Subject: Survey vehicles for coastal mapping

We equip and deliver survey systems, and our present customer maps ports, shelf sea and a few deep reservoirs from a small workboat. We need a torpedo-shaped autonomous underwater vehicle for that boat, and expect to take ten a year. It has to map depth below it, image the seabed to both sides, and log temperature and conductivity. It must talk to the boat by sound when submerged and by radio when afloat.

It must work at 300 m and run 16 hours on one charge, at a mean of 500 W for propulsion and instruments together. Cruise is 3 knots, with short runs at 5.5 knots against the tide. It is used in sea water and fresh water. The deck charger gives 48 V, 25 A.

The vehicle travels ready to use in a 20 ft container, 5.87 m long inside, in a space 1.2 m square. Ready to dive it may weigh 700 kg in air. The crane takes it on a two-leg sling from one hook; allow for twice its weight. A tow line can snatch with 7 kN. It stands on deck in frost and in full sun, from -20 to 55 °C.

Losing one costs more than a season's work. If power or control fails, it must come up by itself, and it must not endanger the people handling it on deck. Charging and reading out data must need no dismantling. Batteries and electronics must be reachable with the hull in place.

This is a premium product: we pay for reliability, though not for needless tooling. We know that you are a machining and sheet-forming shop, that you don't laminate glass fibre, and that ten a year won't carry expensive moulds.

---

**What the sea and the container fix**

At 300 m the sea presses with 1,025 × 9.81 × 300 = 3.0 MPa. Sixteen hours at 500 W take 8.0 kWh, so I choose three bought packs of 3 kWh. The container allows 5.87 m; I make the vehicle 5.5 m long and 500 mm in diameter.

My first thought is one dry pressure hull. At this size it displaces about 950 l, so it would have to weigh about 975 kg to dive, against the 700 kg allowed. A slimmer one could weigh right, but every sonar would then need a sealed opening in its main wall. So the hull is a flooded fairing. Packs and dry electronics sit in three pressure housings, and the radio in the aluminium foot of a sealed mast.

The packs are 261 mm across, which sets the housings' bore at 262. The tubes are 6061 aluminium, 290 outside and 860 long. At the sealing mouth, where the wall is 13 mm, the hoop stress is about 35 MPa. The cap screws settle the wall rather than the pressure: an M6 hole in its middle leaves 3.5 mm each side, behind the O-rings' lead-in. Each cap has two O-rings. Its 25 mm plate sees about 83 MPa over its 236 mm span, before the port holes add their local stress.

**A skin too weak to lift by**

Glass-epoxy is out, so the skin is ASA sheet, 5 mm thick and 4.7 in the nose. The parallel part is rolled hot and welded at the keel. The nose, the stern halves and the stern hatch are vacuum formed. These need only formers, which ten a year can pay for.

ASA can't carry the lift, so a chassis does. Four 30 × 20 aluminium rails run from bulkhead to bulkhead, 304 mm apart inside, so that a 290 housing passes between them. As an open ladder they would be poor. With about 200 kg behind the aft lifting eye, at twice its weight, each rail would bend between frames to about 130 MPa at its bolt holes. A 3 mm panel in every bay turns each side into a girder. The same load then gives about 3.5 kN m, or 7 kN in each rail, which is 20 MPa on its weakest 350 mm². Frames, decks and panels are laser-cut plate. Only the two lifting frames, 40 thick, are milled round, because they carry the M20 swivel eyes and the hull's lands.

From -20 to 55 °C the skin grows or shrinks on the chassis by up to 3.2 mm a metre. I fix it at one station, X 3425, with four M8 screws. The mast stands 2.54 m ahead of that, so it needs 8 mm; its Ø78 neck has 12 mm at each end of its slot. The stern hangs on three Ø16 pins and slides along them.

The tow eye is one investment casting in 316, with a tang that goes down to the fore bulkhead. A 7 kN snatch puts about 11 kN in the upper of its two M10 screws.

**Turning parts without a pressure seal**

A dry tail would put 3.0 MPa across the seals of five shafts and push each Ø35 fin stock inward with 2.9 kN. I fill the tail with oil instead, and a compensator keeps it 0.5 bar above the sea. The motors and drives must then be of a kind that runs in oil.

Four fins turn as a whole, which saves flap hinges outside. At 5.5 knots the dynamic pressure is 4.1 kPa; on about 0.12 m² with a lift coefficient of about 1 a fin gives 500 N. That acts up to 64 mm ahead of the stock and asks for 32 N m. The servo gives 0.062 × 400 × 0.65 × 2.4 × 0.9 = 35 N m through a 20:48 gear pair, so there is little to spare. With the lift only estimated and the friction of two seals left out, that isn't shown to be enough: the torque must be measured, and a stronger servo fitted if it falls short. A brake holds a fin without current. The lift bends the Ø20 spar to about 100 MPa where it leaves the stock, and loads the outer bearing with about 3 kN. The fins are routed from solid ASA.

For the propeller I estimate 240 N of drag at 5.5 knots: 126 N on the skin, about 80 N on the mast and the rest on fins and fittings. At 2.83 m/s and an efficiency of 0.6 that takes 1.13 kW. The geared motor gives 13 N m at 700 rpm, 0.95 kW, and twice that for a short time. The propeller is sintered in PA12, as three twisted blades would otherwise need a mould or long milling. A steel hexagon drives it.

**Floating level and coming back**

The chassis and drives sink, so syntactic foam fills the gaps: 277 l at 0.35 kg/l lift 187 kg. Fourteen steel trim plates of 1.5 kg bring the vehicle to 626 kg against 634 kg of displaced sea water. For fresh water, four come off forward and all six aft.

For an emergency I weigh a gas bag against a drop weight. A bag with 18 kg of lift at 300 m needs over 500 l of free gas and a valve that works after months at sea. A 20 kg steel weight gives the same lift and needs only a pin to move. A 3 W magnet holds that pin home, and a spring draws it when current stops for any reason. That alone would drop 20 kg on someone's feet when the vehicle is switched off on deck, so a second pin stands in the same lug. The sea draws it between 3 and 7 m down.

**Wires, building and opening**

Cables run in three lanes on each side, through split rubber grommets in the frames. An oil-filled junction box shares out 48 V. Charging, Ethernet and a stop switch lie under an open hole in the fore hatch. The side-scan arrays sit close behind the skin and square to it.

The chassis is built first, with foam, two housing tubes and the tail. The hull slides over it from astern and the stern follows. The control rack and then the battery housing go in through the middle hatch, and the payload rack through the open nose. They come out by the same ways with the hull in place. The payload rack is the slow one: nose cap, tow eye, fore hatch, bow, sonar deck and the mast with its deck must come off first.

With a plain front cap on the tail, its motor driver and board could be reached only with the stern off. So the cap has an opening of Ø178, and the lid in it carries the driver. Once the upper fin and the stern hatch are off and the oil is pumped out, the lid comes forward through the tail bulkhead. Its leads are 200 mm longer than they need be, so that they can be unplugged there, and the board is in reach behind it.

**Against the brief**

- Container: met; 5,500 mm long and 1,044 mm over the fins' tip nuts, against 5,870 and 1,200.
- Mass: to be weighed; 626 kg with oil, cables and trim, but about 670 of the 700 kg with the heavier drop weight and its foam.
- Depth: to be tested. The housings hold by calculation, with 83 MPa in the caps, about doubled at a port hole, against a yield of 240 MPa, and tubes that would yield before they buckle. The foam is rated for 500 m; the mast's PVC tube sees about 15 MPa round its wall, and PVC creeps.
- Endurance: met at the stated 500 W with new packs, using 89% of the charge. It isn't shown for cold or aged ones: their maker must state what they then hold, and under 8.0 kWh larger packs are needed.
- Speed: 3 knots is met by estimate, at about 180 W on the shaft. 5.5 knots is to be tested; I expect it only in short runs, above the motor's continuous rating.
- Lift: to be tested by a proof lift at twice the full 985 kg, as the hull can hold some 350 l of water when it leaves the sea. The aft eye takes about 9 kN at twice the vehicle's own weight and 14 kN at twice the full one, against 2 t. Ten Ø60 drains beside the keel, six of Ø66 in the stern and the gaps round the sensors and the drop weight let most of the water out in an estimated 10 s; through drains of Ø20, the 55 l behind the drop weight would take half a minute. Until then the crane holds up to 985 kg; if it may not carry that, the vehicle must be hoisted slowly.
- Tow snatch: to be tested on the finished casting.
- Heat and frost: the slots give the skin its room; packs, foam bonds and oil are to be tested.
- Sea and fresh water: to be tested in trim; I estimate 8 and 5 kg of reserve.
- Mapping, water readings and contact: a multibeam head, two side-scan arrays, a pumped probe, an acoustic modem and the radio are fitted; their ranges are to be tested.
- Safety on deck: to be tested; the second pin locks the weight, and the stop switch cuts propeller and fins.
- Charging and data: met; the open Ø90 hole leaves 10 mm round the socket's Ø70 mouth, where the skin shifts by up to 9, and the socket takes the charger's 25 A.
- Access: met for the packs and both electronics racks, and through the tail's lid for the motor driver and the board, though the oil must be pumped out first. Missed for the fin servos, with their built-in drivers, and all but the upper encoder: their core comes out only with the stern off. The tail must be changed to free them, or the buyer asked whether the stern may come off.
- Coming up by itself: to be tested after a loss of power or control, and missed after a flooded housing. Above about 7 m the weight stays locked, or down to an estimated 22 m if power fails there and the weight settles on the second pin. Only the 8 kg of reserve then lifts the vehicle. One flooded electronics housing takes in up to 43 kg, as its units' cases fill too, more than the reserve and the weight together give back. The drop weight must lift 43 kg: what the housing takes in, less the 4 kg of reserve left in fresh water at 300 m, and a tenth over. Both pins must still draw under that load, the second by 7 m, and room for some 37 l more foam is still to be found. In shallower water a flooded vehicle would still lie on the bottom: may a diver fetch it there?
- Cost: not costed; whether ten a year carry the moulds for nine kinds of foam block and the tow eye's pattern has yet to be worked out.

Other trade-offs remain. The side-scan loses an estimated 2 to 4 dB through the skin, there and back. The foam's scatter is worth 5.5 kg, so each vehicle is trimmed on its own. The centre of gravity lies only 14 mm under the centre of buoyancy: 13 N m of propeller torque would heel the hull about 9°, which the fins must correct.

I have yet to put the heavier weight, its two pins and the foam into the model that follows. They hold up its release, as do the way to the fin servos and the buyer's answer about the diver.

design.py (build123d, millimetres) builds the pieces and their assembly, and ends with product, the parts list, where each made piece names the folder of its shop programs. Its other words: bodies: what moves as one, the first standing still; joins: how the copies of a body hold; joints: a tree, each at 0 in the pose drawn; couples: gears, screws, belts and cables; cables: drawn only; order: each copy with the way it comes from, and how far; show: about six seconds of the product at work; yearly: how many are made in a year; spec: the ratings, loads, sizes and flows of such a product; drives: what moves each axis; balances: it walks, flies, swims or balances; unit: two parts of one bought reducer or screw; tolerances: datums, sizes and fits that matter, by piece. Part 1 of 5:

FILE: design.py
"""Torpedo-shaped survey AUV: a flooded fairing over a chassis of rings, rails and shear panels, with three pressure housings and an oil-filled tail.
X runs aft from the tip of the nose; Y (to starboard) and Z are measured from the hull's axis."""

import collections
import functools
import math

from build123d import *


AXIS_Z = 522
HULL_R, SKIN, LEDGE, BOND = 250, 5, 8, 0.1
RING_GAP = 10  # a ring is left open by so much: it is sprung in, and spreads onto its glue at whatever size the skin has
SEAM = 1.5  # gap round hatches and behind the nose cap
NOSE_X, NOSE_AXIS = 350, 330  # the cap's rim, and the half axis of its ellipse
NOSE_WALL = 4.7  # leaves the formed cap 0.4 of play on its ring
STERN_JOINT_X, JOINT_SCREW_X, JOINT_SCREW_ANGLES = 3465, 3485, (20, 90, 160, 200, 270, 340)  # a butt joint, where the stern comes off
STERN = [(4200, HULL_R), (4800, HULL_R), (4960, 197), (5380, 50)]  # control points of the taper: X, radius
NOSE_RING_X, NOSE_SCREW_X, NOSE_SCREWS = (322, 400), 335, 8
WINDOW_X, WINDOW_D, WINDOW_FLANGE_D = 118, 125, 150
HATCH_CORNER, LEDGE_OUT, LEDGE_IN = 50, 18, 32  # a ledge reaches so far under the skin and under its hatch
FORE_HATCH = dict(x=(428, 1475), angle=60, screws=(452, 695, 950, 1200, 1450))  # it lifts straight up, behind the tow eye
MID_HATCH = dict(x=(1795, 3240), angle=64, screws=(1820, 2095, 2375, 2660, 2940, 3215))
SCREW_EDGE, CORNER_SCREW_EDGE = 11, 22  # from a hatch's long edge to its screws
STERN_HATCH_X, STERN_HATCH_Z, STERN_HATCH_CORNER = (3565, 5050), 108, 25
STERN_SCREW_X, STERN_SCREW_Z = (3590, 3940, 4290, 4640, 4990), 122
STERN_LEDGE_Z = (88, 148)  # lower and upper edge of its side strips
INSERT_D, INSERT_KNURL = 7.4, 8  # the hole, and the knurl that melts into it
PORT_X, PORT_D = 635, 90  # the open service port
# From -20 to 55 C the skin grows or shrinks on the chassis by up to 3.2 mm a metre from its screws, so what stands through it has a slot
MAST_X, MAST_SLOT, MAST_VENT = 887, (102, 94, 44), (945, 24)  # slot: length, width, corner
LUG_X, LUG_HOLE_D, LUG_SLOT = (1600, 3425), 46, (62, 46, 20)
SKIN_RING_W = 150
SIDE_VENT, HATCH_VENT = (2285, 84, 10), (2055, 46, 8)  # X, degrees from the top, diameter
DRAIN_X, DRAIN_ANGLE, DRAIN_D = (1110, 1780, 2510, 2870, 3240), 165, 20
HULL_DRAIN_D = 60  # in the main skin, beside its weld: they empty it as it is hoisted
STERN_DRAIN_X, NOSE_DRAIN_X = (3620, 3980, 4330), 270
KEEL_DRAIN_X, KEEL_DRAIN_D = (3700, 3890, 4070, 4240, 4410, 4600), 66  # they empty the stern as it is hoisted
STERN_FRAME_X, STERN_FRAME_T, STERN_FRAME_BORE, STERN_FRAME_TOP = 4515, 15, 388, 80
STERN_PIN, STERN_PIN_R, STERN_PIN_ANGLES, STERN_PIN_SLOT = (16, 60), 212, (-20, -90, -160), (19.4, 16.4)
HULL_SCREW_ANGLES = (20, 160, 200, 340)  # the one station that fixes the hull, which is free to grow from there
TOW_SLOT = (412, 30)  # aft end and width of the slot for the tow eye's tang
STOCK_HOLE_D = 66
MULTIBEAM_X, LOG_X, ALTIMETER_X, WEIGHT_X = 570, 810, 1000, 2175
BELLY = [(MULTIBEAM_X, 190, 25, 20), (LOG_X, 200, 24, 80), (ALTIMETER_X, 76, 9, 30), (WEIGHT_X, 226, 27, 85)]  # X, length, half angle, corner

# ---- Fins
FIN_X, FIN_TIP, FIN_TRAIL = 4870, 495, 270  # station of the stocks; the tip from the hull's axis; the trailing edge behind the stock
FIN_TIP_CHORD, FIN_SWEEP, FIN_THICK, FIN_BASE = 330, 28, 0.12, 110  # NACA 0012, lofted from FIN_BASE outward
FIN_GAP, FIN_RANGE, FIN_STOP = 4, 25, 30  # the controller's range, and the hard stops beyond it
FIN_TURNS = {"upper rudder": 0, "port elevator": 90, "lower rudder": 180, "starboard elevator": 270}
SPAR_D, SPAR_BORE, SPAR_THREAD, SPAR_RELIEF, SPAR_PILOT, SPAR_TAPPED = 20, 20.1, (12, 12), (9.4, 3), 1.2, 18
SPAR_Z = 148, FIN_TIP + 0.5  # the tip nut clamps the spar's shoulder, and leaves the fin room to grow
DRIVE_BLOCK, DRIVE_BLOCK_Z = (50, 30, 7), (180, 232)  # length, width, corner

# ---- Propeller: Ø374, three right-handed blades
PROP_X, PROP_HUB, PROP_HUB_D = 5388, 70, (92, 68)
PROP_BLADES, PROP_PITCH, PROP_CLOCK = 3, 300, 150
PROP_ROWS = [(28, 44, 17), (55, 50, 15), (85, 56, 12.5), (115, 56, 10), (145, 47, 7.5), (168, 34, 5), (181, 20, 3.4), (187, 8, 2.4)]  # radius, chord, thickness
SPINNER_L = 42
HUB_HEXAGON, HUB_RECESS_D, SPINNER_THREAD = 32, 52, 32

# ---- Mast, tow eye, lugs
MAST_D, MAST_BORE, MAST_Z = 90, 70, (288, 446, 487)  # foot of the tube, seam of the cap, top
MAST_FOOT_D, MAST_FLANGE, MAST_PCD, MAST_SPIGOT = 78, (132, 10), 115, 39
MAST_COLLAR = (20, 8)  # the foot flares out to the tube's size between these depths under the tube
MAST_WELL, MAST_SOCKET, MAST_SPOT_D = (56, 22), (37, 37), 30  # the radio's well: bore, floor; its connector: from the axis, over the deck
MAST_LOCK_Z, MAST_LOCK_GROOVE, MAST_RING_Z = 9, (66, 6), (26, 33)  # two set screws, their groove, and two O-rings, over the tube's foot
MAST_STEP = (73, 16)  # the set screws' holes open into a wider mouth, which the O-rings pass untouched
RADIO, RADIO_FLANGE, ANTENNA_L, MAST_PROBE_Y = (54, 105), (66, 3), 96, 16
TOW_BAR, TOW_FRONT, TOW_APEX, TOW_REAR = 16, (334, 257), (418, 312), (400, 257)
TOW_SOLE = (34, 9)  # width, thickness
TOW_TANG, TOW_TANG_W, TOW_SCREW_Z = (363, 399, 156), 26, (172, 218)  # X from, X to, Z of its foot
LUG_THREAD, SWIVEL_BASE, SWIVEL_RING = (20, 34), (40, 22), (64, 15, 50)  # ring: outside, section, height over the seat

# ---- Chassis
FRAME_X = (1229, LUG_X[0], 1971, 2332, 2693, 3054, LUG_X[1], 3796, 4157)
FRAME_R, FRAME_T, FRAME_CORNER = 233.5, 20, 9
LIFT_R, LIFT_T, LUG_SEAT = 236.6, 40, 232  # the two milled frames that carry the swivel eyes and, on four lands each, the hull
LAND_W, LAND_RAMP, LAND_LEAD, LUG_DRAIN_D = 24, 20, 30, 5  # a land's width, the angles of its ramps and of its lead-ins
CLAMP_Y, CLAMP_EAR = 207, 60  # the screws that join two halves
CHANNEL_Y, CHANNEL, LANE = 172, (30, 56), 17  # the cable way on each side, with three lanes
GROMMET_T, GROMMET_SQUEEZE, GROMMET_HOLES = 10, 0.5, {LANE: 10.5, 0: 10.5, -LANE: 12.5}
FRAME_HOLES, FRAME_HOLE_D = [(0, 191), (-72, 177), (72, 177)], 48
HOLD_DOWN = [(-100, 160), (-38, 175), (38, 175), (100, 160)]  # a yoke is screwed to the mill's table by these
RAIL_Y, RAIL_Z = (152, 182), (115, 135)  # flat bars, at these distances from both middle planes; a housing passes between them
RAIL_W, RAIL_H, RAIL_MID_Y, RAIL_MID_Z = RAIL_Y[1] - RAIL_Y[0], RAIL_Z[1] - RAIL_Z[0], sum(RAIL_Y) / 2, sum(RAIL_Z) / 2
CRADLE_X, BRIDGE_EAR = FRAME_X[3:6], 20  # the battery's three frames are open on top, under the mid hatch
PANEL_T, PANEL_EDGE, PANEL_BRACE = 3, 12, 44  # sheet; from its ends to its bolts; width of its diagonals
PANEL_L, BOW_PANEL_L, TAIL_PANEL_L, PANEL_SETBACK = 336, 770, 284, 26  # the end panels stand back from the bulkheads, clear of the rails' end screws
BOW_PANEL_HOLES, SCAN_GLAND_HOLE_D = ((-285, -95, 95, 285), 25, 130), 24  # along the panel, height, diameter
FIT_SHANK, FIT_THREAD, FIT_SEAT, YOKE_BOLTS = 9, 14.5, 10, 11  # DIN 609 M8: shank, thread's length; depth of its reamed seat; to each side of a lifting frame's middle
BULKHEAD_X, TAIL_BULKHEAD_R = (TOW_TANG[1], 4480), 224  # their forward faces
DECK_T, FORE_DECK_X, MID_DECK_X = 12, (618, 960), (2097, 2253)  # stations of the decks' screws
JUNCTION_DECK_X = (2070, 2180)  # behind this deck a hand reaches the battery's plugs
SONAR_DECK_X, DECK_END, DECK_Y = (445, 1060), 22, RAIL_Y[1] - 2
TRIM, TRIM_PITCH, TRIM_STUD = (160, 60, 20), 50, 130
FORE_TRIM, AFT_TRIM = (560, 128, 4), (4370, 120, 3)  # a stack to each side: X, Y, plates in sea water; its studs take five
SHELF_X = (4312, 4428)  # the screws of the aft stacks' shelves
# Foam is bonded with an elastic polyurethane, as it grows unlike what carries it
FOAM_DENSITY = 0.35  # g/cm3, within 0.02: all foam is cast syntactic foam with macrospheres, rated for 500 m, with a bulk modulus of 700 MPa
FOAM_L, FOAM_R, FOAM_Z, FOAM_TAPER = 340.6, FRAME_R, 30, 4
CROWN_FOAM_W, CROWN_FOAM_Z = 300, 46
FLANK_FOAM, BOW_FOAM = (PANEL_L, -112, 112), (BOW_PANEL_L, -48, 112)  # length, Z from, Z to
TAIL_FOAM_L, TAIL_FOAM_R, TAIL_FOAM_Z = 234, 190, 6
NOSE_FOAM = (305, 130)  # X of the aft end, and Y of the flat side
CONE_FOAM_X, CONE_FOAM_BORE = (4992, 5190), 150  # the sea still washes the motor tube
HATCH_FOAM_W, FOAM_DRAFT, FOAM_ROOM = 296, 1.5, 26  # the blocks under the fore and the stern hatch pass between the rails, and move with the skin
FORE_FOAM, AFT_FOAM, AFT_FOAM_CORE = (466, 1208, 150), (4172, 4475, 45), (4360, 70)  # X from, X to, Z of the foot; X and diameter of a cored hole
LINER_T, LINER_SQUEEZE = 5, 1

# ---- Pressure housings, for 300 m
TUBE_D, TUBE_BORE, TUBE_L, SEAL_BORE = 290, 262, 860, 264
TUBE_X = {"payload": 1150, "battery": 2310, "control": 3350}
CAP_FLANGE, CAP_SPIGOT, CAP_PLATE, CAP_RECESS_D, CAP_PCD = 20, 32, 25, 236, 277
CAP_RING, CAP_GROOVE, CAP_GROOVE_Z = (255, 5.3), (255.4, 7), (-9.5, -21.5)
PORT_THREAD, PLUG_L = (16, 1.5), 75  # M16 x 1.5 for subsea bulkhead connectors; a mated plug stands so far out
PORTS = [(90, 25), (90, -25), (-90, 25), (-90, -25)]
PAYLOAD_PORTS, RELIEF_PORT = PORTS + [(50, 45), (50, -5), (-50, 45), (-50, -5), (0, 48)], (0, 92)
RACK_HOLES = (40, 80)
LEAK_PROBE, LEAK_PROBE_R, TAIL_PROBE_R = (24, 9, 4), 124.5, 104.5  # on a spigot's end, at the lowest place
TRAY_L, TRAY_W, TRAY_T, TRAY_Z, TRAY_LIP, TRAY_TAB = 810, 200, 3, -50, 22, (124, 46, 36)  # tab: width, depth, free length
BAY_X, BAY_HOLES, UNIT = (130, 285, 440, 595), 55, 140  # in the control housing the supervisor takes the last bay
SUPERVISOR, SUPERVISOR_X, SUPERVISOR_HOLES = (110, 130), 640, (49, 59)
SUPERVISOR_PLUGS = {"supply": (-45, 38), "backup": (-45, 14), "bus": (-45, -37), "radio": (45, 40), "release": (45, 14), "contactor": (45, -14), "sensors": (45, -37)}
BOARD_T, STANDOFF = 1.6, 15
GUIDE_D, GUIDE_T, GUIDE_NOTCH, GUIDE_VENTS = 260, 10, (40, 16), (92, 30, 46)  # notch at the keel: width, depth; four holes for the air's way back
FAN, FAN_Z, FAN_PITCH, FAN_BORE, FAN_HUB = (120, 25), 25, 105, 115.6, 42
PACK_D, PACK_L, PACK_FLAT, PACK_SPACER, PACK_PLATE, TIE_ROD = 261, 230, 105, 100, 8, 830
PACK_SPACER_TUBE, CONTACTOR_EARS = (16, 10), 68
AUXILIARY, AUXILIARY_Z, AUXILIARY_EARS = (56, 44, 25), -80, 30

# ---- Sensors and release
MULTIBEAM, MULTIBEAM_EARS = (170, 190), (98, 70)
LOG_D, LOG_PCD, ALTIMETER_D, ALTIMETER_EARS = 180, 210, 56, 40
SIDE_SCAN, SIDE_SCAN_SCREWS = (480, 44), 200  # length and width of the face; to each side of its middle
SIDE_SCAN_R, SIDE_SCAN_TILT = 232, 20  # the face lies so far from the hull's axis, and looks so many degrees down
PORT_EARS, PORT_GLANDS, JUNCTION_EARS, JUNCTION_GLANDS = 55, 12, (58, 100), 35
JUNCTION_H, DIAPHRAGM_COVER = 70, (110, 8, 4)  # the cover's diameter and height, and the hole through which the sea reaches the diaphragm
PROBE_AT, PROBE_EARS, PROBE_INTAKE, INTAKE_HOLE_D = (100, -72), 38, 10, 25  # Y, Z; its pump draws from the sea through the nose cap
SONAR_ANODES, RELEASE_ANODES = (1015, 95), (WEIGHT_X - 68, 95)  # the chassis' anodes: X, and Y to each side
MODEM_DROP, MODEM_PCD = 150, 76  # from the window down to the bracket
BRACKET_T, BRACKET_W, BRACKET_HOLE_D, BRACKET_SCREWS = 5, 130, 30, (45, 200)
BRACKET_NOTCH = (32, 54)  # for the tow eye's tang: width, and reach ahead of the bend
COMPENSATOR, COMPENSATOR_Z, COMPENSATOR_EARS, COMPENSATOR_NIPPLE = (120, 190), -165, 74, (80, 160)
WEIGHT_D, WEIGHT_H, WEIGHT_Z, WEIGHT_HOLE_D = 200, 83, -RAIL_Z[1] - DECK_T - 2, 60
RELEASE_BLOCK, RELEASE_POCKET, RELEASE_SCREWS = (84, 70, 70), (56, 40, 7), (34, 27)
PIN_D, PIN_STROKE, SAFETY_STROKE, WEIGHT_FALL = 12, 50, 44, 200
PIN_TAPER = (10, 8)  # length and half angle of the release pin's point, which lifts the weight off the safety pin
LUG_COLLAR, LUG_TONGUE, LUG_HOLES, LUG_BORE = (36, 24), (16, 82), (41, 65), 16  # the weight's lug: diameter, height; thickness, height; its two holes
PIN_Z = WEIGHT_Z + LUG_HOLES[0] + (LUG_BORE - PIN_D) / 2  # the weight hangs on the release pin,
SAFETY_Z = WEIGHT_Z + LUG_HOLES[1] + (LUG_BORE - PIN_D) / 2 - 1  # and the safety pin stands 1 clear
SAFETY_CASE, SAFETY_PISTON, SAFETY_FRONT = (58, 106), (32, 10), 10  # diameter and length of each; the wall ahead of the piston
SAFETY_AIR, SAFETY_LINER_D, SAFETY_STOP_D = (52, 95), 37, 12  # the shut air room, round the piston's liner and behind it: diameter, end
SAFETY_INLET = (24, 5, 3)  # the sea's room ahead of the piston: diameter, depth; and the cross hole that leads to it
COCKING_ROD_D, COCKING_RING, COCKING_HOLE_D = 6, (38, 6, 134), 50  # ring: outside, wire, from the block; the finger hole in the starboard skin

# ---- Tail housing, filled with oil
TAIL_X, TAIL_L, TAIL_D, TAIL_BORE, TAIL_WAIST = 4516, 430, 280, 220, (236, 48, 285)
BLEED_X, BLEED_SPOT = 33, (26, 1)  # from the housing's front, a plug at the crown lets the air out and one at the keel drains it
PLATE_OIL_WAYS = (46, 12)  # through the servo plate, at the crown and the keel of the motor tube
TAIL_SEAL_BORE, TAIL_FLANGE, TAIL_SPIGOT, TAIL_PCD = 222, 16, 20, 252
TAIL_RING, TAIL_GROOVE, TAIL_GROOVE_Z = (216, 3.5), (216.4, 4.7), -10
TAIL_PORTS, DRIVER_EARS = [(65, 25), (65, -25), (-65, 25), (-65, -25)], (28, 70)
TAIL_LID, TAIL_LID_PCD, TAIL_LID_RING_Z = (178, 198, 5), 187, 0  # opening, which the driver passes; step for the lid's flange: diameter, depth
SMALL_CORD, SMALL_GROOVE = 2.5, (4, 3.4)  # the groove takes so much off the diameter, and is so wide
CORE, CORE_X, CORE_SCREWS, CORE_DOWELS = 60, (FIN_X - 170, TAIL_X + TAIL_L - TAIL_SPIGOT), 20, 20
DOWEL, DOWEL_DEPTH, PIN_PRESS = (6, 20), 12, 0.03  # a pressed pin's hole is reamed so much under
TAIL_BOARD, TAIL_BOARD_HOLES, MOTOR_CABLE = 92, 22, (39, 20)
INLET_PEGS = (8.02, 3.18, 3)  # of the Molex Mega-Fit socket: to each side, off its middle, diameter
TAIL_PLUGS = {"servo": (-11, 37), "encoder": (12, 37), "supply": (0, -7), "driver": (0, 13)}  # Y, Z; the first two repeat for each fin

# ---- Fin drive, in heights over the hull's axis
MODULE, PINION_TEETH, GEAR_TEETH, BACKLASH = 1.5, 20, 48, 0.1
PINION_X = -MODULE * (PINION_TEETH + GEAR_TEETH) / 2
PINION_Z, GEAR_Z, GEAR_HUB_D = (82, 98), (83, 97, 105), 35
SERVO_X, SERVO_W, SERVO_TOP, SERVO_SHAFT, SERVO_EARS = (-155, -30), 42, 79, 12, (6, 11)
SERVO_DOWEL_PLAY = 0.04  # a dowel under each servo's output sets the centre distance of its gears
ENCODER_D, ENCODER_EARS, MAGNET_SEAT = 22, 16, (6.1, 3)
FLAT_Z, FLAT_W = 126, 116
CARTRIDGE_D, CARTRIDGE_Z, CARTRIDGE_FLANGE, CARTRIDGE_PCD = 78, (99, 174), (106, 10), 92
STOCK_BEARING, STOCK_BEARING_Z = (30, 47, 9), (105, 144)
STOCK_SEAL, STOCK_SEAL_Z, STOCK_LEAD = (35, 44, 7), (157, 164), (32, 4.1)  # the lips' lead-in, 20 degrees to ISO 6194: least diameter, length
STOCK_Z, STOCK_END_D, STOCK_HEAD = (79, 175, 188), 20, 56
STOP_PIN, STOP_R, STOP_Z = (8, 28), 31, 88
KEY, KEY_SHAFT, KEY_HUB = 6, 3.5, 2.8  # DIN 6885 on Ø20: width, depths in shaft and hub
PINION_KEY = (4, 1.8)  # DIN 6885 on Ø12: width, depth in the hub
SHORT_KEY, STOCK_KEY_Z = 18, 94

# ---- Shaft line, in stations
MOTOR_TUBE_X, MOTOR_TUBE_D, MOTOR_TUBE_BORE = (TAIL_X + TAIL_L + TAIL_FLANGE, 5214), 130, 104
MOTOR_SPIGOT, MOTOR_FLANGE, MOTOR_PCD, SHAFT_HOUSING_PCD = (116, 13), (165, 12), 148, 118
GEARBOX_X, GEARBOX_PILOT, GEARBOX_PCD, GEARBOX_RATIO = 5200, 50, 88, 5
OIL_WAY = (92, 8, 7)  # upright, so that air gets out; passes under the gearbox's square flange, to the bearings and the face seal
COUPLING_X, COUPLING_D = (5207, 5261), 40
SHAFT_BEARING, THRUST_BEARING_X, RADIAL_BEARING_X = (25, 52, 15), (5271, 5286), 5331
BARREL_D, SEAL_CAP_X, SEAL_CAP_FLANGE, SEAL_CAP_PCD, SEAL_SEAT = 86, 5366, 16, 70, (42, 2, 10)
CLAMP_GAP, COLLAR_PLAY = 0.8, 0.5  # under the seal cap's flange, so that it clamps the outer rings; ahead of the radial bearing's inner ring
SHAFT_NUT, SHAFT_NUT_PITCH, SHAFT_NUT_RELIEF = (38, 9), 1.5, (22.7, 3)  # KMK 5, on M25 x 1.5
SEAL_CUP = (36, 42.8)  # the rubber round the seat: bore, and outside before it is pressed in
SHAFT_X, SHAFT_THREAD = (5234, 5488), 16
SHAFT_TIP, SHAFT_NECK = (10, 20), (7.7, 11)  # the spinner's thread, and the neck before it
PROP_SEAT_D, PROP_SEAT, PROP_KEY, PROP_WASHER = 20, 45, 32, (44, 3)


# ==== Helpers

PITCH = {3: 0.5, 4: 0.7, 5: 0.8, 6: 1, 8: 1.25, 10: 1.5, 12: 1.75, 16: 2, 20: 2.5}
CLEAR = {3: 3.4, 4: 4.5, 5: 5.5, 6: 6.6, 8: 9, 10: 11}
UP, DOWN = (Align.CENTER, Align.CENTER, Align.MIN), (Align.CENTER, Align.CENTER, Align.MAX)
FLIP = Rot(0, 180, 0)


def sin(degrees):
    return math.sin(math.radians(degrees))


def cos(degrees):
    return math.cos(math.radians(degrees))


def circle_of(pcd, count, start=0):
    return [(pcd / 2 * cos(start + k * 360 / count), pcd / 2 * sin(start + k * 360 / count)) for k in range(count)]


def corners(x, y, about=(0, 0)):
    return [(about[0] + i * x, about[1] + j * y) for i in (-1, 1) for j in (-1, 1)]


def on_level(points, z):
    return [Pos(x, y, z) for x, y in points]


def aft(x, y=0, z=0):
    """A place whose z points aft, with x to starboard and y up."""
    return Plane((x, y, z), x_dir=(0, 1, 0), z_dir=(1, 0, 0)).location


def core_drill(size, pitch=None):
    return round(size - (pitch or PITCH[size]) + 0.001, 1)


def tapped(places, size, depth, blind=True):
    """Tapped holes that go down from each place; a blind one is drilled three pitches deeper."""
    with Locations(*places):
        Cylinder(size / 2, depth, align=DOWN, mode=Mode.SUBTRACT)
        if blind:
            Cylinder(core_drill(size) / 2, depth + 3 * PITCH[size], align=DOWN, mode=Mode.SUBTRACT)


def drilled(places, d, depth, above=0):
    """Plain holes that go down from each place."""
    with Locations(*[place * Pos(0, 0, above) for place in places]):
        Cylinder(d / 2, depth + above, align=DOWN, mode=Mode.SUBTRACT)


def countersunk(places, size, depth):
    """Holes for ISO 10642 screws, whose heads end level with each place."""
    head, shank = 2.24 * size, CLEAR[size]
    with BuildPart() as hole:
        turned((0, -depth), (shank, -depth), (shank, (shank - head) / 2), (head, 0), (head, 2), (0, 2))
    with Locations(*places):
        add(hole.part, mode=Mode.SUBTRACT)


def turned(*section, mode=Mode.ADD):
    """Revolves a half section about Z. Its corners are (diameter, z), or (diameter, z, chamfer)."""
    points = [Vector(corner[0] / 2, corner[1]) for corner in section]
    outline = []
    for k, (point, corner) in enumerate(zip(points, section)):
        beside = points[k - 1], points[(k + 1) % len(points)]
        outline += [point + (other - point).normalized() * corner[2] for other in beside] if len(corner) > 2 else [point]
    with BuildSketch(Plane.XZ) as half:
        with BuildLine():
            Polyline(*outline, close=True)
        make_face()
    revolve(half.sketch, axis=Axis.Z, mode=mode)


def groove(outer, inner, z0, z1):
    turned((inner, z0), (outer, z0), (outer, z1), (inner, z1), mode=Mode.SUBTRACT)


def hexagon(flats, z0, z1, mode=Mode.ADD):
    with BuildSketch(Plane.XY.offset(z0)) as shape:
        RegularPolygon(flats / 2, 6, major_radius=False)
    extrude(shape.sketch, amount=z1 - z0, mode=mode)


# ==== The hull's shape


def smooth_curve(points):
    return Edge.make_spline([Vector(point) for point in points], parameters=[k / (len(points) - 1) for k in range(len(points))])


def stern_point(t, inset=0):
    """X, radius and slope of the taper at t from 0 to 1, inset from its outside."""
    weights = (1 - t) ** 3, 3 * t * (1 - t) ** 2, 3 * t * t * (1 - t), t**3
    rates = -((1 - t) ** 2), (1 - t) * (1 - 3 * t), t * (2 - 3 * t), t * t
    x, r, dx, dr = (sum(w * point[i] for w, point in zip(ws, STERN)) for ws in (weights, rates) for i in (0, 1))
    slope = math.degrees(math.atan2(dr, dx))
    return x + inset * sin(slope), r - inset * cos(slope), slope


def nose_point(t, inset=0):
    """The same for the nose, from its tip to its widest place."""
    slope = math.degrees(math.atan2(HULL_R * cos(90 * t), NOSE_AXIS * sin(90 * t)))
    return NOSE_AXIS * (1 - cos(90 * t)) + inset * sin(slope), HULL_R * sin(90 * t) - inset * cos(slope), slope


def contour(x, inset=0):
    """Radius and slope of the hull at x."""
    if NOSE_AXIS <= x <= STERN[0][0]:
        return HULL_R - inset, 0
    point, low, high = nose_point if x < NOSE_AXIS else stern_point, 0, 1.2 if x > NOSE_AXIS else 1
    for _ in range(40):
        middle = (low + high) / 2
        low, high = (middle, high) if point(middle, inset)[0] < x else (low, middle)
    return point(low, inset)[1:]


def on_skin(x, angle, inset=0):
    """A place on the hull, so many degrees from the top toward port, with z pointing out."""
    r, slope = contour(x)
    return Rot(angle, 0, 0) * Pos(x, 0, r) * Rot(0, -slope, 0) * Pos(0, 0, -inset)


def nose_curve(inset, end=1, arcs=8):
    """The ellipse as a chain of arcs."""
    for k in range(arcs):
        ThreePointArc([nose_point((k + part) / arcs * end, inset)[:2] for part in (0, 0.5, 1)])


@functools.cache
def nose_body(inset, end=NOSE_X):
    """The solid nose, inset from its outside."""
    with BuildPart() as body:
        with BuildSketch():
            with BuildLine():
                nose_curve(inset)
                Polyline((NOSE_AXIS, HULL_R - inset), (end, HULL_R - inset), (end, 0), (inset, 0))
            make_face()
        revolve(axis=Axis.X)
    return body.part


def stern_shell(outer, inner, x0, x1, start, arc):
    """The stern between two insets from x0 to x1, over an arc that starts so many degrees from the top."""
    with BuildPart() as shell:
        with BuildSketch(Plane.XZ.rotated((start, 0, 0))):
            with BuildLine():
                ends = []
                for inset in (outer, inner):
                    Line((x0, HULL_R - inset), (STERN[0][0], HULL_R - inset))
                    points = [stern_point(k / 20, inset)[:2] for k in range(22)]
                    add(smooth_curve(points))
                    ends.append(points[-1])
                Line(*ends)
                Line((x0, HULL_R - outer), (x0, HULL_R - inner))
            make_face()
            Rectangle(x1, 2 * HULL_R, align=Align.MIN, mode=Mode.INTERSECT)
        revolve(axis=Axis.X, revolution_arc=arc)
    return shell.part


def rolled_prism(x, angle, points, middle, smooth):
    """What rolling makes of a cut in the flat blank: its walls fan out from the axis. The points lie along X and round
    the hull from x and angle; the first smooth of them lie on one curve."""
    wires = []
    for height in (middle - 25, middle + 12):
        ring = [(Rot(angle, 0, 0) * Pos(x + along, -height * math.tan(round_ / middle), height)).position for along, round_ in points]
        whole = smooth == len(ring)
        curve = Edge.make_spline(ring[:smooth], periodic=whole, parameters=list(range(smooth + whole)))
        rest = [] if whole else [*ring[smooth - 1 :], ring[0]]
        wires.append(Wire([curve, *(Edge.make_line(a, b) for a, b in zip(rest, rest[1:]))]))
    return Solid.make_loft(wires, ruled=True)


def rolled_hole(x, angle, d, middle=HULL_R - SKIN / 2):
    return rolled_prism(x, angle, circle_of(d, 16, 10), middle, 16)


def panel(x0, x1, angle, outer, inner, corner=0, about=0):
    """A piece of the parallel body between two insets, angle to each side of the top (about=180: of the keel)."""
    middle = HULL_R - (outer + inner) / 2
    with BuildPart() as piece:
        with BuildSketch(Plane.XZ.rotated((about - angle, 0, 0))):
            with Locations((x0, HULL_R - inner)):
                Rectangle(x1 - x0, inner - outer, align=Align.MIN)
        revolve(axis=Axis.X, revolution_arc=2 * angle)
        for end, side in corners(1, 1) if corner else ():
            arc = [((corner + 0.05) * cos(15 * k), (corner + 0.05) * sin(15 * k)) for k in range(7)]
            points = [(end * a, side * b) for a, b in [*arc, (0, corner + 5), (corner + 5, corner + 5), (corner + 5, 0)]]
            centre = x1 - corner if end > 0 else x0 + corner, about + side * (angle - math.degrees(corner / middle))
            add(rolled_prism(*centre, points, middle, len(arc)), mode=Mode.SUBTRACT)
    return piece.part


def arc_angle(length):
    return math.degrees(length / HULL_R)


def rolled_slot(x, slot, outer=0, thickness=SKIN):
    """Lengthwise, on top of the hull."""
    length, width, corner = slot
    return panel(x - length / 2, x + length / 2, arc_angle(width / 2), outer - 2, outer + thickness + 2, corner)


def hatch_panel(hatch, more, outer, inner):
    """A hatch's outline, grown by more."""
    return panel(hatch["x"][0] - more, hatch["x"][1] + more, hatch["angle"] + arc_angle(more), outer, inner, HATCH_CORNER + more)


def hatch_screws(hatch, inset=0):
    ends = hatch["screws"][0], hatch["screws"][-1]
    return [on_skin(x, side * (hatch["angle"] - arc_angle(CORNER_SCREW_EDGE if x in ends else SCREW_EDGE)), inset) for x in hatch["screws"] for side in (1, -1)]


def stern_screws(inset=0):
    return [on_skin(x, side * math.degrees(math.acos(STERN_SCREW_Z / contour(x)[0])), inset) for x in STERN_SCREW_X for side in (1, -1)]


def nose_screws(inset=0):
    """None on top, where the tow eye stands."""
    return [Rot(k * 360 / NOSE_SCREWS, 0, 0) * Pos(NOSE_SCREW_X, 0, contour(NOSE_SCREW_X)[0] - inset) for k in range(1, NOSE_SCREWS)]


def joint_screws(inset=0):
    return [on_skin(JOINT_SCREW_X, angle, inset) for angle in JOINT_SCREW_ANGLES]


def stern_hatch_outline(more):
    """The stern hatch seen from the side, grown by more."""
    (x0, x1), z = STERN_HATCH_X, STERN_HATCH_Z
    with BuildSketch(Plane.XZ) as outline:
        with Locations((x0 - more, z - more)):
            Rectangle(x1 - x0 + 2 * more, HULL_R, align=Align.MIN)
        fillet(outline.vertices().group_by(Axis.Y)[0], STERN_HATCH_CORNER + more)
    return outline.sketch


WINDOW = on_skin(WINDOW_X, 0)
HULL_SCREWS = [on_skin(LUG_X[1], angle, 0.2) for angle in HULL_SCREW_ANGLES]
NOSE_DRAINS = [on_skin(NOSE_DRAIN_X, side * DRAIN_ANGLE) for side in (1, -1)]
INTAKE_X = NOSE_AXIS * (1 - math.sqrt(1 - (math.hypot(*PROBE_AT) / HULL_R) ** 2))
INTAKE = on_skin(INTAKE_X, math.degrees(math.atan2(-PROBE_AT[0], PROBE_AT[1])))
COCKING_ANGLE = -math.degrees(math.acos(SAFETY_Z / HULL_R))
RING_ANGLE, NOSE_RING_ANGLE = (180 - arc_angle(gap / 2) for gap in (RING_GAP, TOW_SLOT[1]))


# ==== Fairing; most of these pieces have the tip of the nose as their origin


def make_nose_cap():
    with BuildPart() as cap:
        add(nose_body(0))
        add(nose_body(NOSE_WALL, NOSE_X + 1), mode=Mode.SUBTRACT)
        drilled([WINDOW], WINDOW_D + 1, 30, above=5)
        drilled(NOSE_DRAINS, DRAIN_D, 10, above=2)
        drilled([INTAKE], INTAKE_HOLE_D, 10, above=2)  # low on the starboard side, for the water probe
        countersunk(nose_screws(0.2), 5, 10)
    return cap.part


def make_acoustic_window():
    outside, under, inside = (WINDOW.inverse() * nose_body(inset) for inset in (0, NOSE_WALL + BOND, 2 * SKIN))
    with BuildPart() as window:
        Cylinder(WINDOW_FLANGE_D / 2, 60)
        add(under, mode=Mode.INTERSECT)
        Cylinder(WINDOW_D / 2, 60)
        add(outside, mode=Mode.INTERSECT)
        add(inside, mode=Mode.SUBTRACT)
    return window.part


def make_main_skin():
    with BuildPart() as skin:
        add(panel(NOSE_X + SEAM, STERN_JOINT_X, 180, 0, SKIN))
        for hatch in (FORE_HATCH, MID_HATCH):
            add(hatch_panel(hatch, SEAM, -2, SKIN + 2), mode=Mode.SUBTRACT)
        for x, length, angle, corner in BELLY:
            add(panel(x - length / 2, x + length / 2, angle, -2, SKIN + 2, corner, about=180), mode=Mode.SUBTRACT)
        add(panel(NOSE_X - 5, TOW_SLOT[0], arc_angle(TOW_SLOT[1] / 2), -5, 25), mode=Mode.SUBTRACT)
        add([rolled_slot(LUG_X[0], LUG_SLOT), rolled_hole(LUG_X[1], 0, LUG_HOLE_D)], mode=Mode.SUBTRACT)
        add(rolled_hole(WEIGHT_X, COCKING_ANGLE, COCKING_HOLE_D), mode=Mode.SUBTRACT)
        for side in (1, -1):
            drilled([on_skin(SIDE_VENT[0], side * SIDE_VENT[1])], SIDE_VENT[2], 10, above=1)
            add([rolled_hole(x, side * DRAIN_ANGLE, HULL_DRAIN_D) for x in DRAIN_X], mode=Mode.SUBTRACT)
        countersunk(HULL_SCREWS, 8, 10)
    return skin.part


def make_nose_ring():
    """Bonded in the main skin and open on top, where the tow eye's tang passes; the nose cap slides onto it"""
    with BuildPart() as ring:
        add(panel(*NOSE_RING_X, NOSE_RING_ANGLE, SKIN + BOND, SKIN + BOND + LEDGE, about=180))
        drilled(nose_screws(), INSERT_D, 20)
    return ring.part


def make_skin_ring():
    """Open at the keel; bears on a lifting frame's lands. Both are drilled alike, though only the aft one takes screws. Its origin is on the lug's station"""
    with BuildPart() as ring:
        add(panel(-SKIN_RING_W / 2, SKIN_RING_W / 2, RING_ANGLE, SKIN + BOND, SKIN + BOND + LEDGE))
        add(rolled_slot(0, LUG_SLOT, SKIN + BOND, LEDGE), mode=Mode.SUBTRACT)
        drilled([Rot(angle, 0, 0) * Pos(0, 0, HULL_R) for angle in HULL_SCREW_ANGLES], CLEAR[8], 20)
        drilled([Pos(-LUG_X[1], 0, 0) * place for place in joint_screws()], INSERT_D, 20)
    return ring.part


def rolled_ledge(hatch):
    with BuildPart() as ledge:
        add(hatch_panel(hatch, LEDGE_OUT, SKIN + BOND, SKIN + BOND + LEDGE))
        add(hatch_panel(hatch, -LEDGE_IN, 0, 2 * LEDGE), mode=Mode.SUBTRACT)
        drilled(hatch_screws(hatch), INSERT_D, 20)
    return ledge.part


FORE_HATCH_HOLES = [(PORT_X, PORT_D), MAST_VENT]
HATCH_VENTS = [on_skin(HATCH_VENT[0], side * HATCH_VENT[1]) for side in (1, -1)]


def make_fore_hatch():
    with BuildPart() as cover:
        add(hatch_panel(FORE_HATCH, 0, 0, SKIN))
        add(rolled_slot(MAST_X, MAST_SLOT), mode=Mode.SUBTRACT)
        for x, d in FORE_HATCH_HOLES:
            add(rolled_hole(x, 0, d), mode=Mode.SUBTRACT)
        countersunk(hatch_screws(FORE_HATCH, 0.2), 5, 10)
    return cover.part


def make_mid_hatch():
    with BuildPart() as cover:
        add(hatch_panel(MID_HATCH, 0, 0, SKIN))
        drilled(HATCH_VENTS, HATCH_VENT[2], 10, above=1)
        countersunk(hatch_screws(MID_HATCH, 0.2), 5, 10)
    return cover.part


def make_fore_ledge():
    return rolled_ledge(FORE_HATCH)


def make_mid_ledge():
    return rolled_ledge(MID_HATCH)


def stock_hole(angle):
    """Where a stock's drive block passes the skin."""
    return Rot(angle, 0, 0) * Pos(FIN_X, 0, HULL_R)


@functools.cache
def make_port_stern():
    """The two halves are bonded round a shim on the skin ring, which sets their sliding fit."""
    with BuildPart() as half:
        add(stern_shell(0, SKIN, STERN_JOINT_X + BOND, STERN[-1][0], 0, 180))
        split(bisect_by=Plane.XZ.offset(BOND / 2))
        extrude(stern_hatch_outline(SEAM), amount=HULL_R + 5, both=True, mode=Mode.SUBTRACT)
        drilled([stock_hole(90), stock_hole(180)], STOCK_HOLE_D, 90)
        drilled([on_skin(x, DRAIN_ANGLE) for x in STERN_DRAIN_X], DRAIN_D, 10, above=2)
        drilled([Pos(x, 0, -HULL_R) * FLIP for x in KEEL_DRAIN_X], KEEL_DRAIN_D, 40, above=2)
        countersunk(joint_screws(0.2)[:3], 5, 10)
    return half.part


def make_starboard_stern():
    port = make_port_stern()
    with BuildPart() as half:
        add(port.mirror(Plane.XZ))
    return half.part


def make_stern_hatch():
    with BuildPart() as cover:
        add(stern_shell(0, SKIN, STERN_HATCH_X[0] - 5, STERN_HATCH_X[1] + 5, -80, 160))
        extrude(stern_hatch_outline(0), amount=HULL_R + 5, both=True, mode=Mode.INTERSECT)
        drilled([stock_hole(0)], STOCK_HOLE_D, 90)
        countersunk(stern_screws(0.2), 5, 10)
    return cover.part


def stern_ledge_window():
    """Seen from above."""
    x0, x1 = STERN_HATCH_X[0] + LEDGE_IN, STERN_HATCH_X[1] - 2 * LEDGE_IN
    side = [(x, round(math.sqrt(contour(x, SKIN)[0] ** 2 - STERN_LEDGE_Z[1] ** 2))) for x in (x0, FIN_X - 150, x1)]
    side.insert(1, (STERN_FRAME_X, side[0][1] - 1))
    with BuildSketch() as window:
        Polygon(*[(x, -y) for x, y in side], *side[::-1], align=None)
        fillet(window.vertices(), STERN_HATCH_CORNER)
    return window.sketch


def make_stern_ledge():
    """Carries the stern hatch and ties the two halves together"""
    with BuildPart() as ledge:
        add(stern_shell(SKIN + BOND, SKIN + BOND + LEDGE, STERN_HATCH_X[0] - LEDGE_OUT, STERN_HATCH_X[1] + LEDGE_OUT, -80, 160))
        split(bisect_by=Plane.XY.offset(STERN_LEDGE_Z[0]))
        extrude(stern_ledge_window(), amount=HULL_R, mode=Mode.SUBTRACT)
        drilled(stern_screws(), INSERT_D, 20)
    return ledge.part


STERN_PINS = [(STERN_PIN_R * cos(angle), STERN_PIN_R * sin(angle)) for angle in STERN_PIN_ANGLES]


def stern_frame_outline():
    with BuildSketch() as outline:
        Circle(contour(STERN_FRAME_X + STERN_FRAME_T, SKIN + BOND)[0])
        Circle(STERN_FRAME_BORE / 2, mode=Mode.SUBTRACT)
        split(bisect_by=Plane.ZX.offset(STERN_FRAME_TOP), keep=Keep.BOTTOM)
        with Locations(*[Rot(0, 0, angle) * Pos(STERN_PIN_R, 0) for angle in STERN_PIN_ANGLES]):
            SlotOverall(*STERN_PIN_SLOT, mode=Mode.SUBTRACT)
    return outline.sketch


def make_stern_frame():
    """Bonded in the stern. It hangs the stern and its flood water on the tail bulkhead's three pins,
    and slides along them as the skin grows"""
    return plate(stern_frame_outline(), STERN_FRAME_T)


# ==== Fins and propeller


def foil_half(u):
    """Half the thickness of a NACA four-digit section of chord and thickness 1, with a blunt trailing edge."""
    return 5 * (0.2969 * math.sqrt(u) - 0.126 * u - 0.3516 * u**2 + 0.2843 * u**3 - 0.098 * u**4)


def foil(chord, thickness, count=16):
    """The section as a face, with its trailing edge at the origin and its nose toward -x."""
    side = [(chord * (u - 1), thickness * foil_half(u)) for u in ((1 - cos(180 * k / count)) / 2 for k in range(count + 1))]
    points = [*side[:0:-1], *[(x, -y) for x, y in side]]
    with BuildSketch() as shape:
        with BuildLine():
            Spline(points)
            Line(points[-1], points[0])
        make_face()
    return shape.sketch


def fin_chord(z):
    return FIN_TIP_CHORD + (FIN_TIP - z) * math.tan(math.radians(FIN_SWEEP))


def fin_root():
    """The line of the root, FIN_GAP off the hull: x from the stock, and z."""
    return [(x, contour(FIN_X + x)[0] + FIN_GAP) for x in range(-240, 321, 40)]


def make_fin():
    with BuildPart() as fin:
        loft([Pos(FIN_TRAIL, 0, z) * foil(fin_chord(z), FIN_THICK * fin_chord(z)) for z in (FIN_BASE, FIN_TIP)], ruled=True)
        with BuildSketch(Plane.XZ):
            with BuildLine():
                root = fin_root()
                Spline(root)
                Polyline(root[-1], (root[-1][0], 0), (-FIN_TRAIL, 0), (-FIN_TRAIL, root[0][1]), root[0])
            make_face()
        extrude(amount=50, both=True, mode=Mode.SUBTRACT)
        with BuildSketch():
            RectangleRounded(DRIVE_BLOCK[0] + 0.2, DRIVE_BLOCK[1] + 0.1, DRIVE_BLOCK[2] - 0.5)
        extrude(amount=DRIVE_BLOCK_Z[1], mode=Mode.SUBTRACT)
        drilled([Pos(0, 0, FIN_TIP)], SPAR_D + 0.2, FIN_TIP)
    return fin.part


def make_propeller():
    """Its origin is on the hub's forward face, and z points aft. A steel hexagon drives it."""
    with BuildPart() as blade:
        sections = []
        for r, chord, thickness in PROP_ROWS:
            angle = math.degrees(math.atan(PROP_PITCH / (2 * math.pi * r)))
            plane = Plane((r, 0, PROP_HUB / 2), x_dir=(0, cos(angle), sin(angle)), z_dir=(1, 0, 0))
            sections.append(plane.location * Pos(chord / 2, 0) * blade_section(chord, thickness))
        loft(sections)
    with BuildPart() as propeller:
        Cone(PROP_HUB_D[0] / 2, PROP_HUB_D[1] / 2, PROP_HUB, align=UP)
        with PolarLocations(0, PROP_BLADES):
            add(blade.part)
        hexagon(HUB_HEXAGON + 0.5, 0, PROP_HUB, Mode.SUBTRACT)
        drilled([Pos(0, 0, PROP_HUB)], HUB_RECESS_D, PROP_HUB - PROP_SEAT)  # room for the locknut
    return propeller.part


def blade_section(chord, thickness, edge=1.2):
    """Round nose toward -x, blunt trailing edge at the origin."""
    side = [(chord * (u - 1), (thickness - edge / 2) * foil_half(u) + edge / 2 * math.sqrt(u)) for u in ((1 - cos(22.5 * k)) / 2 for k in range(9))]
    points = [*side[:0:-1], *[(x, -y) for x, y in side]]
    with BuildSketch() as shape:
        with BuildLine():
            Spline(points)
            Line(points[-1], points[0])
        make_face()
    return shape.sketch


# ==== Mast, tow eye and lugs


SONAR_DECK_Z, DECK_LOW, DECK_HIGH = DECK_T - RAIL_Z[0], -RAIL_Z[1], RAIL_Z[1] + DECK_T  # tops of the decks on the lower rails, under them, and on the upper ones
MAST_FOOT_L = MAST_Z[0] - DECK_HIGH
MAST_CONNECTOR, MAST_TEST_PORT = (Rot(0, 0, turn) * aft(MAST_SOCKET[0], 0, MAST_SOCKET[1]) for turn in (0, 180))
MAST_LOCKS = [Rot(0, 0, turn) * aft(MAST_D / 2, 0, MAST_LOCK_Z) for turn in (0, 180)]


def make_mast_foot():
    """A well for the radio, with the connector and a vacuum test port in its wall, under the fore hatch. Its origin is on the deck."""
    (flange_d, flange), (well, floor), (step_d, step), top = MAST_FLANGE, MAST_WELL, MAST_STEP, MAST_FOOT_L
    spigot, end, lock = MAST_BORE - 0.1, top + MAST_SPIGOT, top + MAST_LOCK_Z
    with BuildPart() as foot:
        neck = [(MAST_FOOT_D, flange), (MAST_FOOT_D, top - MAST_COLLAR[0]), (MAST_D, top - MAST_COLLAR[1]), (MAST_D, top, 0.5)]
        spigots = [(step_d - 0.2, top), (step_d - 0.2, top + step, 1), (spigot, top + step), (spigot, end, 1.5)]
        turned((0, 0), (flange_d, 0, 0.5), (flange_d, flange, 0.5), *neck, *spigots, (well, end, 0.5), (well, floor), (0, floor))
        groove(step_d, MAST_LOCK_GROOVE[0], lock - MAST_LOCK_GROOVE[1] / 2, lock + MAST_LOCK_GROOVE[1] / 2)
        for z in MAST_RING_Z:
            small_groove(MAST_BORE, top + z)
        drilled(on_level(circle_of(MAST_PCD, 6, 30), flange), CLEAR[6], flange)
        drilled([MAST_CONNECTOR, MAST_TEST_PORT], MAST_SPOT_D, 0, above=5)
        tapped([MAST_CONNECTOR, MAST_TEST_PORT], PORT_THREAD[0], MAST_SOCKET[0] - well / 2 + 3, blind=False)
    return foot.part


def make_mast_tube():
    length, (step_d, step) = MAST_Z[1] - MAST_Z[0], MAST_STEP
    lead = (step_d - MAST_BORE) / 2 / math.tan(math.radians(20))
    with BuildPart() as tube:
        turned((MAST_BORE, step + lead), (step_d, step), (step_d, 0, 1), (MAST_D, 0, 1), (MAST_D, length, 1), (MAST_BORE, length, 1))
        tapped(MAST_LOCKS, 5, (MAST_D - MAST_BORE) / 2, blind=False)
    return tube.part


def make_mast_cap():
    height, rim = MAST_Z[2] - MAST_Z[1], 22
    with BuildPart() as cap:
        turned((0, -15), (MAST_BORE - 0.1, -15, 1), (MAST_BORE - 0.1, 0), (MAST_D, 0, 1), (MAST_D, rim), (0, rim))
        with BuildSketch(Plane.XZ):
            with BuildLine():
                shoulder = CenterArc((MAST_D / 2 - 8, rim), 8, 0, 55)
                ThreePointArc(shoulder @ 1, (0, height), (-(shoulder @ 1).X, (shoulder @ 1).Y))
                Polyline((-(shoulder @ 1).X, (shoulder @ 1).Y), (-MAST_D / 2, rim), shoulder @ 0)
            make_face()
            split(bisect_by=Plane.YZ)
        revolve(axis=Axis.Z)
        groove(MAST_D + 1, MAST_D - 2, 11, 13)
    return cap.part


def tow_eye_casting():
    """Two round legs on a sole, with a tang that goes down to the bulkhead. Its origin is the tip of the nose."""
    apex, (x0, x1, foot) = Vector(TOW_APEX[0], 0, TOW_APEX[1]), TOW_TANG
    with BuildPart() as eye:
        with Locations(apex):
            Sphere(TOW_BAR / 2 + 0.5)
        for x, z in (TOW_FRONT, TOW_REAR):
            leg = Vector(x, 0, z) - apex
            with Locations(Plane(apex, z_dir=leg, x_dir=(0, 1, 0)).location):
                Cylinder(TOW_BAR / 2, leg.length + TOW_BAR, align=UP)
        split(bisect_by=Plane.XY.offset(HULL_R + 4))
        with BuildSketch(Plane.XY.offset(HULL_R + 1)):
            SlotCenterPoint(((TOW_FRONT[0] + TOW_REAR[0]) / 2 - 2, 0), (TOW_REAR[0] - 3, 0), TOW_SOLE[0])
        extrude(amount=TOW_SOLE[1])
        with Locations(((x0 + x1) / 2, 0, foot)):
            Box(x1 - x0, TOW_TANG_W, HULL_R + 2 - foot, align=UP)
        for level in (HULL_R + 1, HULL_R + 1 + TOW_SOLE[1]):
            sole = eye.faces().filter_by(Plane.XY).filter_by_position(Axis.Z, level - 0.1, level + 0.1)[0]
            fillet([edge for wire in sole.inner_wires() for edge in wire.edges()], 0.8)
    return eye.part


def make_tow_eye():
    with BuildPart() as eye:
        add(tow_eye_casting())
        drilled([aft(TOW_TANG[1], 0, z) for z in TOW_SCREW_Z], CLEAR[10], TOW_TANG[1] - TOW_TANG[0])
    return eye.part

LUG_MOUTHS = [Rot(0, 0, turn) * Pos(0, LUG_TONGUE[0] / 2, z) * Rot(-90, 0, 0) for turn in (0, 180) for z in LUG_HOLES]


def make_lug():
    """The drop weight's tongue, with a hole for the release pin and one for the safety pin. Its origin is on its seat"""
    (thread, length), (collar_d, collar), (thick, height) = LUG_THREAD, LUG_COLLAR, LUG_TONGUE
    with BuildPart() as lug:
        turned((0, -length), (thread, -length, 2), (thread, -6), (16.4, -6), (16.4, 0), (collar_d, 0, 0.5), (collar_d, height, 3), (0, height))
        with Locations((0, thick / 2 + collar_d / 2, collar), (0, -thick / 2 - collar_d / 2, collar)):
            Box(collar_d + 2, collar_d, height, align=UP, mode=Mode.SUBTRACT)
        drilled(LUG_MOUTHS[:2], LUG_BORE, thick)
        with Locations(*LUG_MOUTHS):
            Cone(LUG_BORE / 2, LUG_BORE / 2 + 1, 1, align=DOWN, mode=Mode.SUBTRACT)
    return lug.part


# ==== Chassis

SEAT_R = TUBE_D / 2 + LINER_T - LINER_SQUEEZE
RAIL_X = BULKHEAD_X[0] + FRAME_T, BULKHEAD_X[1]
RAIL_CORNERS = corners(RAIL_MID_Y, RAIL_MID_Z)
RING_X = [x for x in FRAME_X if x not in LUG_X + CRADLE_X]
YOKE_BOLT_X = [x + side * YOKE_BOLTS for x in LUG_X for side in (-1, 1)]
FRAME_FACES = [(x - t / 2, x + t / 2) for x in FRAME_X for t in [LIFT_T if x in LUG_X else FRAME_T]]
PANEL_X = [(a[1] + b[0]) / 2 for a, b in zip(FRAME_FACES, FRAME_FACES[1:])]
BOW_PANEL_X, TAIL_PANEL_X = (RAIL_X[0] + PANEL_SETBACK + FRAME_FACES[0][0]) / 2, (FRAME_FACES[-1][1] + RAIL_X[1] - PANEL_SETBACK) / 2
PANELS = {"Bow panel": ([BOW_PANEL_X], BOW_PANEL_L), "Shear panel": (PANEL_X, PANEL_L), "Tail panel": ([TAIL_PANEL_X], TAIL_PANEL_L)}
PANEL_BOLT_X = sorted([BOW_PANEL_X] + [x + side * (length / 2 - PANEL_EDGE) for stations, length in PANELS.values() for x in stations for side in (-1, 1)])


def fit_seats(places, depth, blind=True):
    """For fit bolts: tapped, and reamed at the mouth together with the piece that they hold."""
    tapped(places, 8, depth, blind)
    drilled(places, FIT_SHANK, FIT_SEAT)


def frame_outline():
    """Half a ring with a step for each rail, a cable way on each side and one ear. Two halves, turned, make a frame."""
    with BuildSketch() as outline:
        Circle(FRAME_R)
        Circle(SEAT_R, mode=Mode.SUBTRACT)
        split(bisect_by=Plane.ZX)
        with Locations(*[(side * (RAIL_Y[0] - FRAME_CORNER + 100), RAIL_Z[0] + 100) for side in (-1, 1)], (CLAMP_Y - 19 + 100, CLAMP_EAR + 100)):
            RectangleRounded(200, 200, FRAME_CORNER, mode=Mode.SUBTRACT)
        with Locations((-CHANNEL_Y, 0), (CHANNEL_Y, 0)):
            RectangleRounded(*CHANNEL, FRAME_CORNER, mode=Mode.SUBTRACT)
    return outline.sketch


def frame_place(x, y, angle=0):
    """On a frame's edge, with z pointing up."""
    return Rot(0, 0, angle) * Pos(x, y) * Rot(-90, 0, 0)


FRAME_RAIL_HOLES = [frame_place(side * RAIL_MID_Y, RAIL_Z[0]) for side in (-1, 1)]
CRADLE_RAIL_HOLES = [Rot(0, 0, turn) * place for turn in (0, 180) for place in FRAME_RAIL_HOLES]
YOKE_RAIL_HOLES = [Pos(0, 0, side * YOKE_BOLTS) * place for side in (-1, 1) for place in FRAME_RAIL_HOLES]
FRAME_EAR_HOLE, FRAME_CLAMP_HOLE = frame_place(CLAMP_Y, CLAMP_EAR), frame_place(CLAMP_Y, 0, 180)
FRAME_LUG_HOLE, FRAME_HULL_HOLES = frame_place(0, LUG_SEAT), [frame_place(0, LIFT_R, side * HULL_SCREW_ANGLES[0]) for side in (-1, 1)]


def clamp_holes():
    drilled([FRAME_EAR_HOLE], CLEAR[10], CLAMP_EAR)
    tapped([FRAME_CLAMP_HOLE], 10, 23)


def make_frame_half():
    with BuildPart() as half:
        extrude(frame_outline(), amount=FRAME_T / 2, both=True)
        drilled(on_level(FRAME_HOLES, FRAME_T / 2), FRAME_HOLE_D, FRAME_T)
        tapped(FRAME_RAIL_HOLES, 8, 18)
        clamp_holes()
    return half.part


def cradle_outline():
    """A seat for the battery housing, with a post up to each upper rail and a cable way in each post."""
    with BuildSketch() as outline:
        Circle(FRAME_R)
        Circle(SEAT_R, mode=Mode.SUBTRACT)
        split(bisect_by=Plane.ZX.offset(RAIL_Z[0]), keep=Keep.BOTTOM)
        Rectangle(2 * RAIL_Y[0], FRAME_R, align=(Align.CENTER, Align.MIN), mode=Mode.SUBTRACT)
        RectangleRounded(2 * CHANNEL_Y + CHANNEL[0], CHANNEL[1], FRAME_CORNER, mode=Mode.SUBTRACT)
        with Locations(*pair(RAIL_Y[0] - FRAME_CORNER + 100, -RAIL_Z[0] - 100)):
            RectangleRounded(200, 200, FRAME_CORNER, mode=Mode.SUBTRACT)
        holes([(x, -y) for x, y in FRAME_HOLES], FRAME_HOLE_D)
    return outline.sketch


def make_cradle():
    with BuildPart() as cradle:
        extrude(cradle_outline(), amount=FRAME_T / 2, both=True)
        tapped(CRADLE_RAIL_HOLES, 8, 18)
    return cradle.part


BRIDGE_HOLES = [frame_place(side * RAIL_MID_Y, RAIL_Z[1] + BRIDGE_EAR) for side in (-1, 1)]


def bridge_outline():
    with BuildSketch() as outline:
        Circle(FRAME_R)
        with Locations(*pair(RAIL_MID_Y - 8 - FRAME_CORNER + 100, RAIL_Z[1] + BRIDGE_EAR + 100)):
            RectangleRounded(200, 200, FRAME_CORNER, mode=Mode.SUBTRACT)
        with Locations((0, RAIL_Z[1])):
            Rectangle(2 * RAIL_Y[1], FRAME_R, align=(Align.CENTER, Align.MIN), mode=Mode.INTERSECT)
            Rectangle(2 * RAIL_Y[1], BRIDGE_EAR, align=(Align.CENTER, Align.MIN))
        Circle(SEAT_R, mode=Mode.SUBTRACT)
    return outline.sketch


def make_bridge():
    """Clamps the battery housing in its cradle, by two screws through the upper rails; it comes out through the mid hatch."""
    with BuildPart() as bridge:
        extrude(bridge_outline(), amount=FRAME_T / 2, both=True)
        drilled(BRIDGE_HOLES, CLEAR[8], BRIDGE_EAR)
    return bridge.part


def yoke_outline():
    """A frame half with a flat for the swivel eye and two lands for the hull, which passes all else with 3 to spare."""
    frame, rise = frame_outline(), 10
    with BuildSketch() as outline:
        for side in (-1, 1):
            with Locations(Rot(0, 0, side * HULL_SCREW_ANGLES[0]) * Pos(0, LIFT_R)):
                Trapezoid(LAND_W + 2 * rise / math.tan(math.radians(LAND_RAMP)), rise, LAND_RAMP, align=(Align.CENTER, Align.MAX))
        Circle(LIFT_R, mode=Mode.INTERSECT)
        add(frame)
        fillet(outline.vertices().filter_by(lambda vertex: abs(math.hypot(vertex.X, vertex.Y) - FRAME_R) < 0.01 and abs(vertex.X) < 110), 20)
        split(bisect_by=Plane.ZX.offset(LUG_SEAT), keep=Keep.BOTTOM)
    return outline.sketch


LAND_FOOT_R = FRAME_R + 0.1
LUG_DRAIN = Pos(0, LUG_SEAT - LUG_THREAD[1] - 8, LIFT_T / 2)


def make_lifting_yoke():
    lead = 5 / math.tan(math.radians(LAND_LEAD))
    with BuildPart() as half:
        extrude(yoke_outline(), amount=LIFT_T / 2, both=True)
        for side in (-1, 1):
            face = side * LIFT_T / 2
            turned((2 * LAND_FOOT_R, face), (2 * LAND_FOOT_R + 10, face), (2 * LAND_FOOT_R + 10, face - side * lead), mode=Mode.SUBTRACT)
        drilled(on_level(HOLD_DOWN, LIFT_T / 2), CLEAR[6], LIFT_T)
        fit_seats(YOKE_RAIL_HOLES, 23)
        clamp_holes()
        tapped([FRAME_LUG_HOLE], LUG_THREAD[0], LUG_THREAD[1] + 4)
        drilled([LUG_DRAIN], LUG_DRAIN_D, LIFT_T)  # no salt water stands in the thread
        tapped(FRAME_HULL_HOLES, 8, 20)
    return half.part


RAIL_ENDS, RAIL_PANEL_HOLES = [aft(RAIL_X[0]) * FLIP, aft(RAIL_X[1])], [Pos(x, RAIL_W / 2, 0) * Rot(-90, 0, 0) for x in PANEL_BOLT_X]
RAIL_HOLES, RAIL_YOKE_HOLES, RAIL_DECK_HOLES = ([Pos(x, 0, RAIL_H / 2) for x in sorted(stations)] for stations in ((*RING_X, *CRADLE_X, *MID_DECK_X, *SHELF_X), YOKE_BOLT_X, FORE_DECK_X + JUNCTION_DECK_X))


def make_rail():
    """Its x is the station, and its y points outboard."""
    with BuildPart() as rail:
        with BuildSketch(Plane.YZ.offset(RAIL_X[0])):
            Rectangle(RAIL_W, RAIL_H)
        extrude(amount=RAIL_X[1] - RAIL_X[0])
        drilled(RAIL_HOLES, CLEAR[8], RAIL_H)
        drilled(RAIL_YOKE_HOLES, FIT_SHANK, RAIL_H)
        tapped(RAIL_DECK_HOLES, 8, RAIL_H, blind=False)
        fit_seats(RAIL_PANEL_HOLES, RAIL_W, blind=False)
        tapped(RAIL_ENDS, 10, 24)
    return rail.part


def plate(outline, thickness, *threads):
    """A laser-cut plate on z = 0; threads: (size, points), tapped through."""
    with BuildPart() as piece:
        extrude(outline, amount=thickness)
        for size, points in threads:
            tapped(on_level(points, thickness), size, thickness, blind=False)
    return piece.part


def holes(points, d):
    with Locations(*points):
        Circle(d / 2, mode=Mode.SUBTRACT)


def pair(offset, y=0):
    return [(-offset, y), (offset, y)]


def panel_bolts(length):
    return corners(length / 2 - PANEL_EDGE, RAIL_MID_Z)
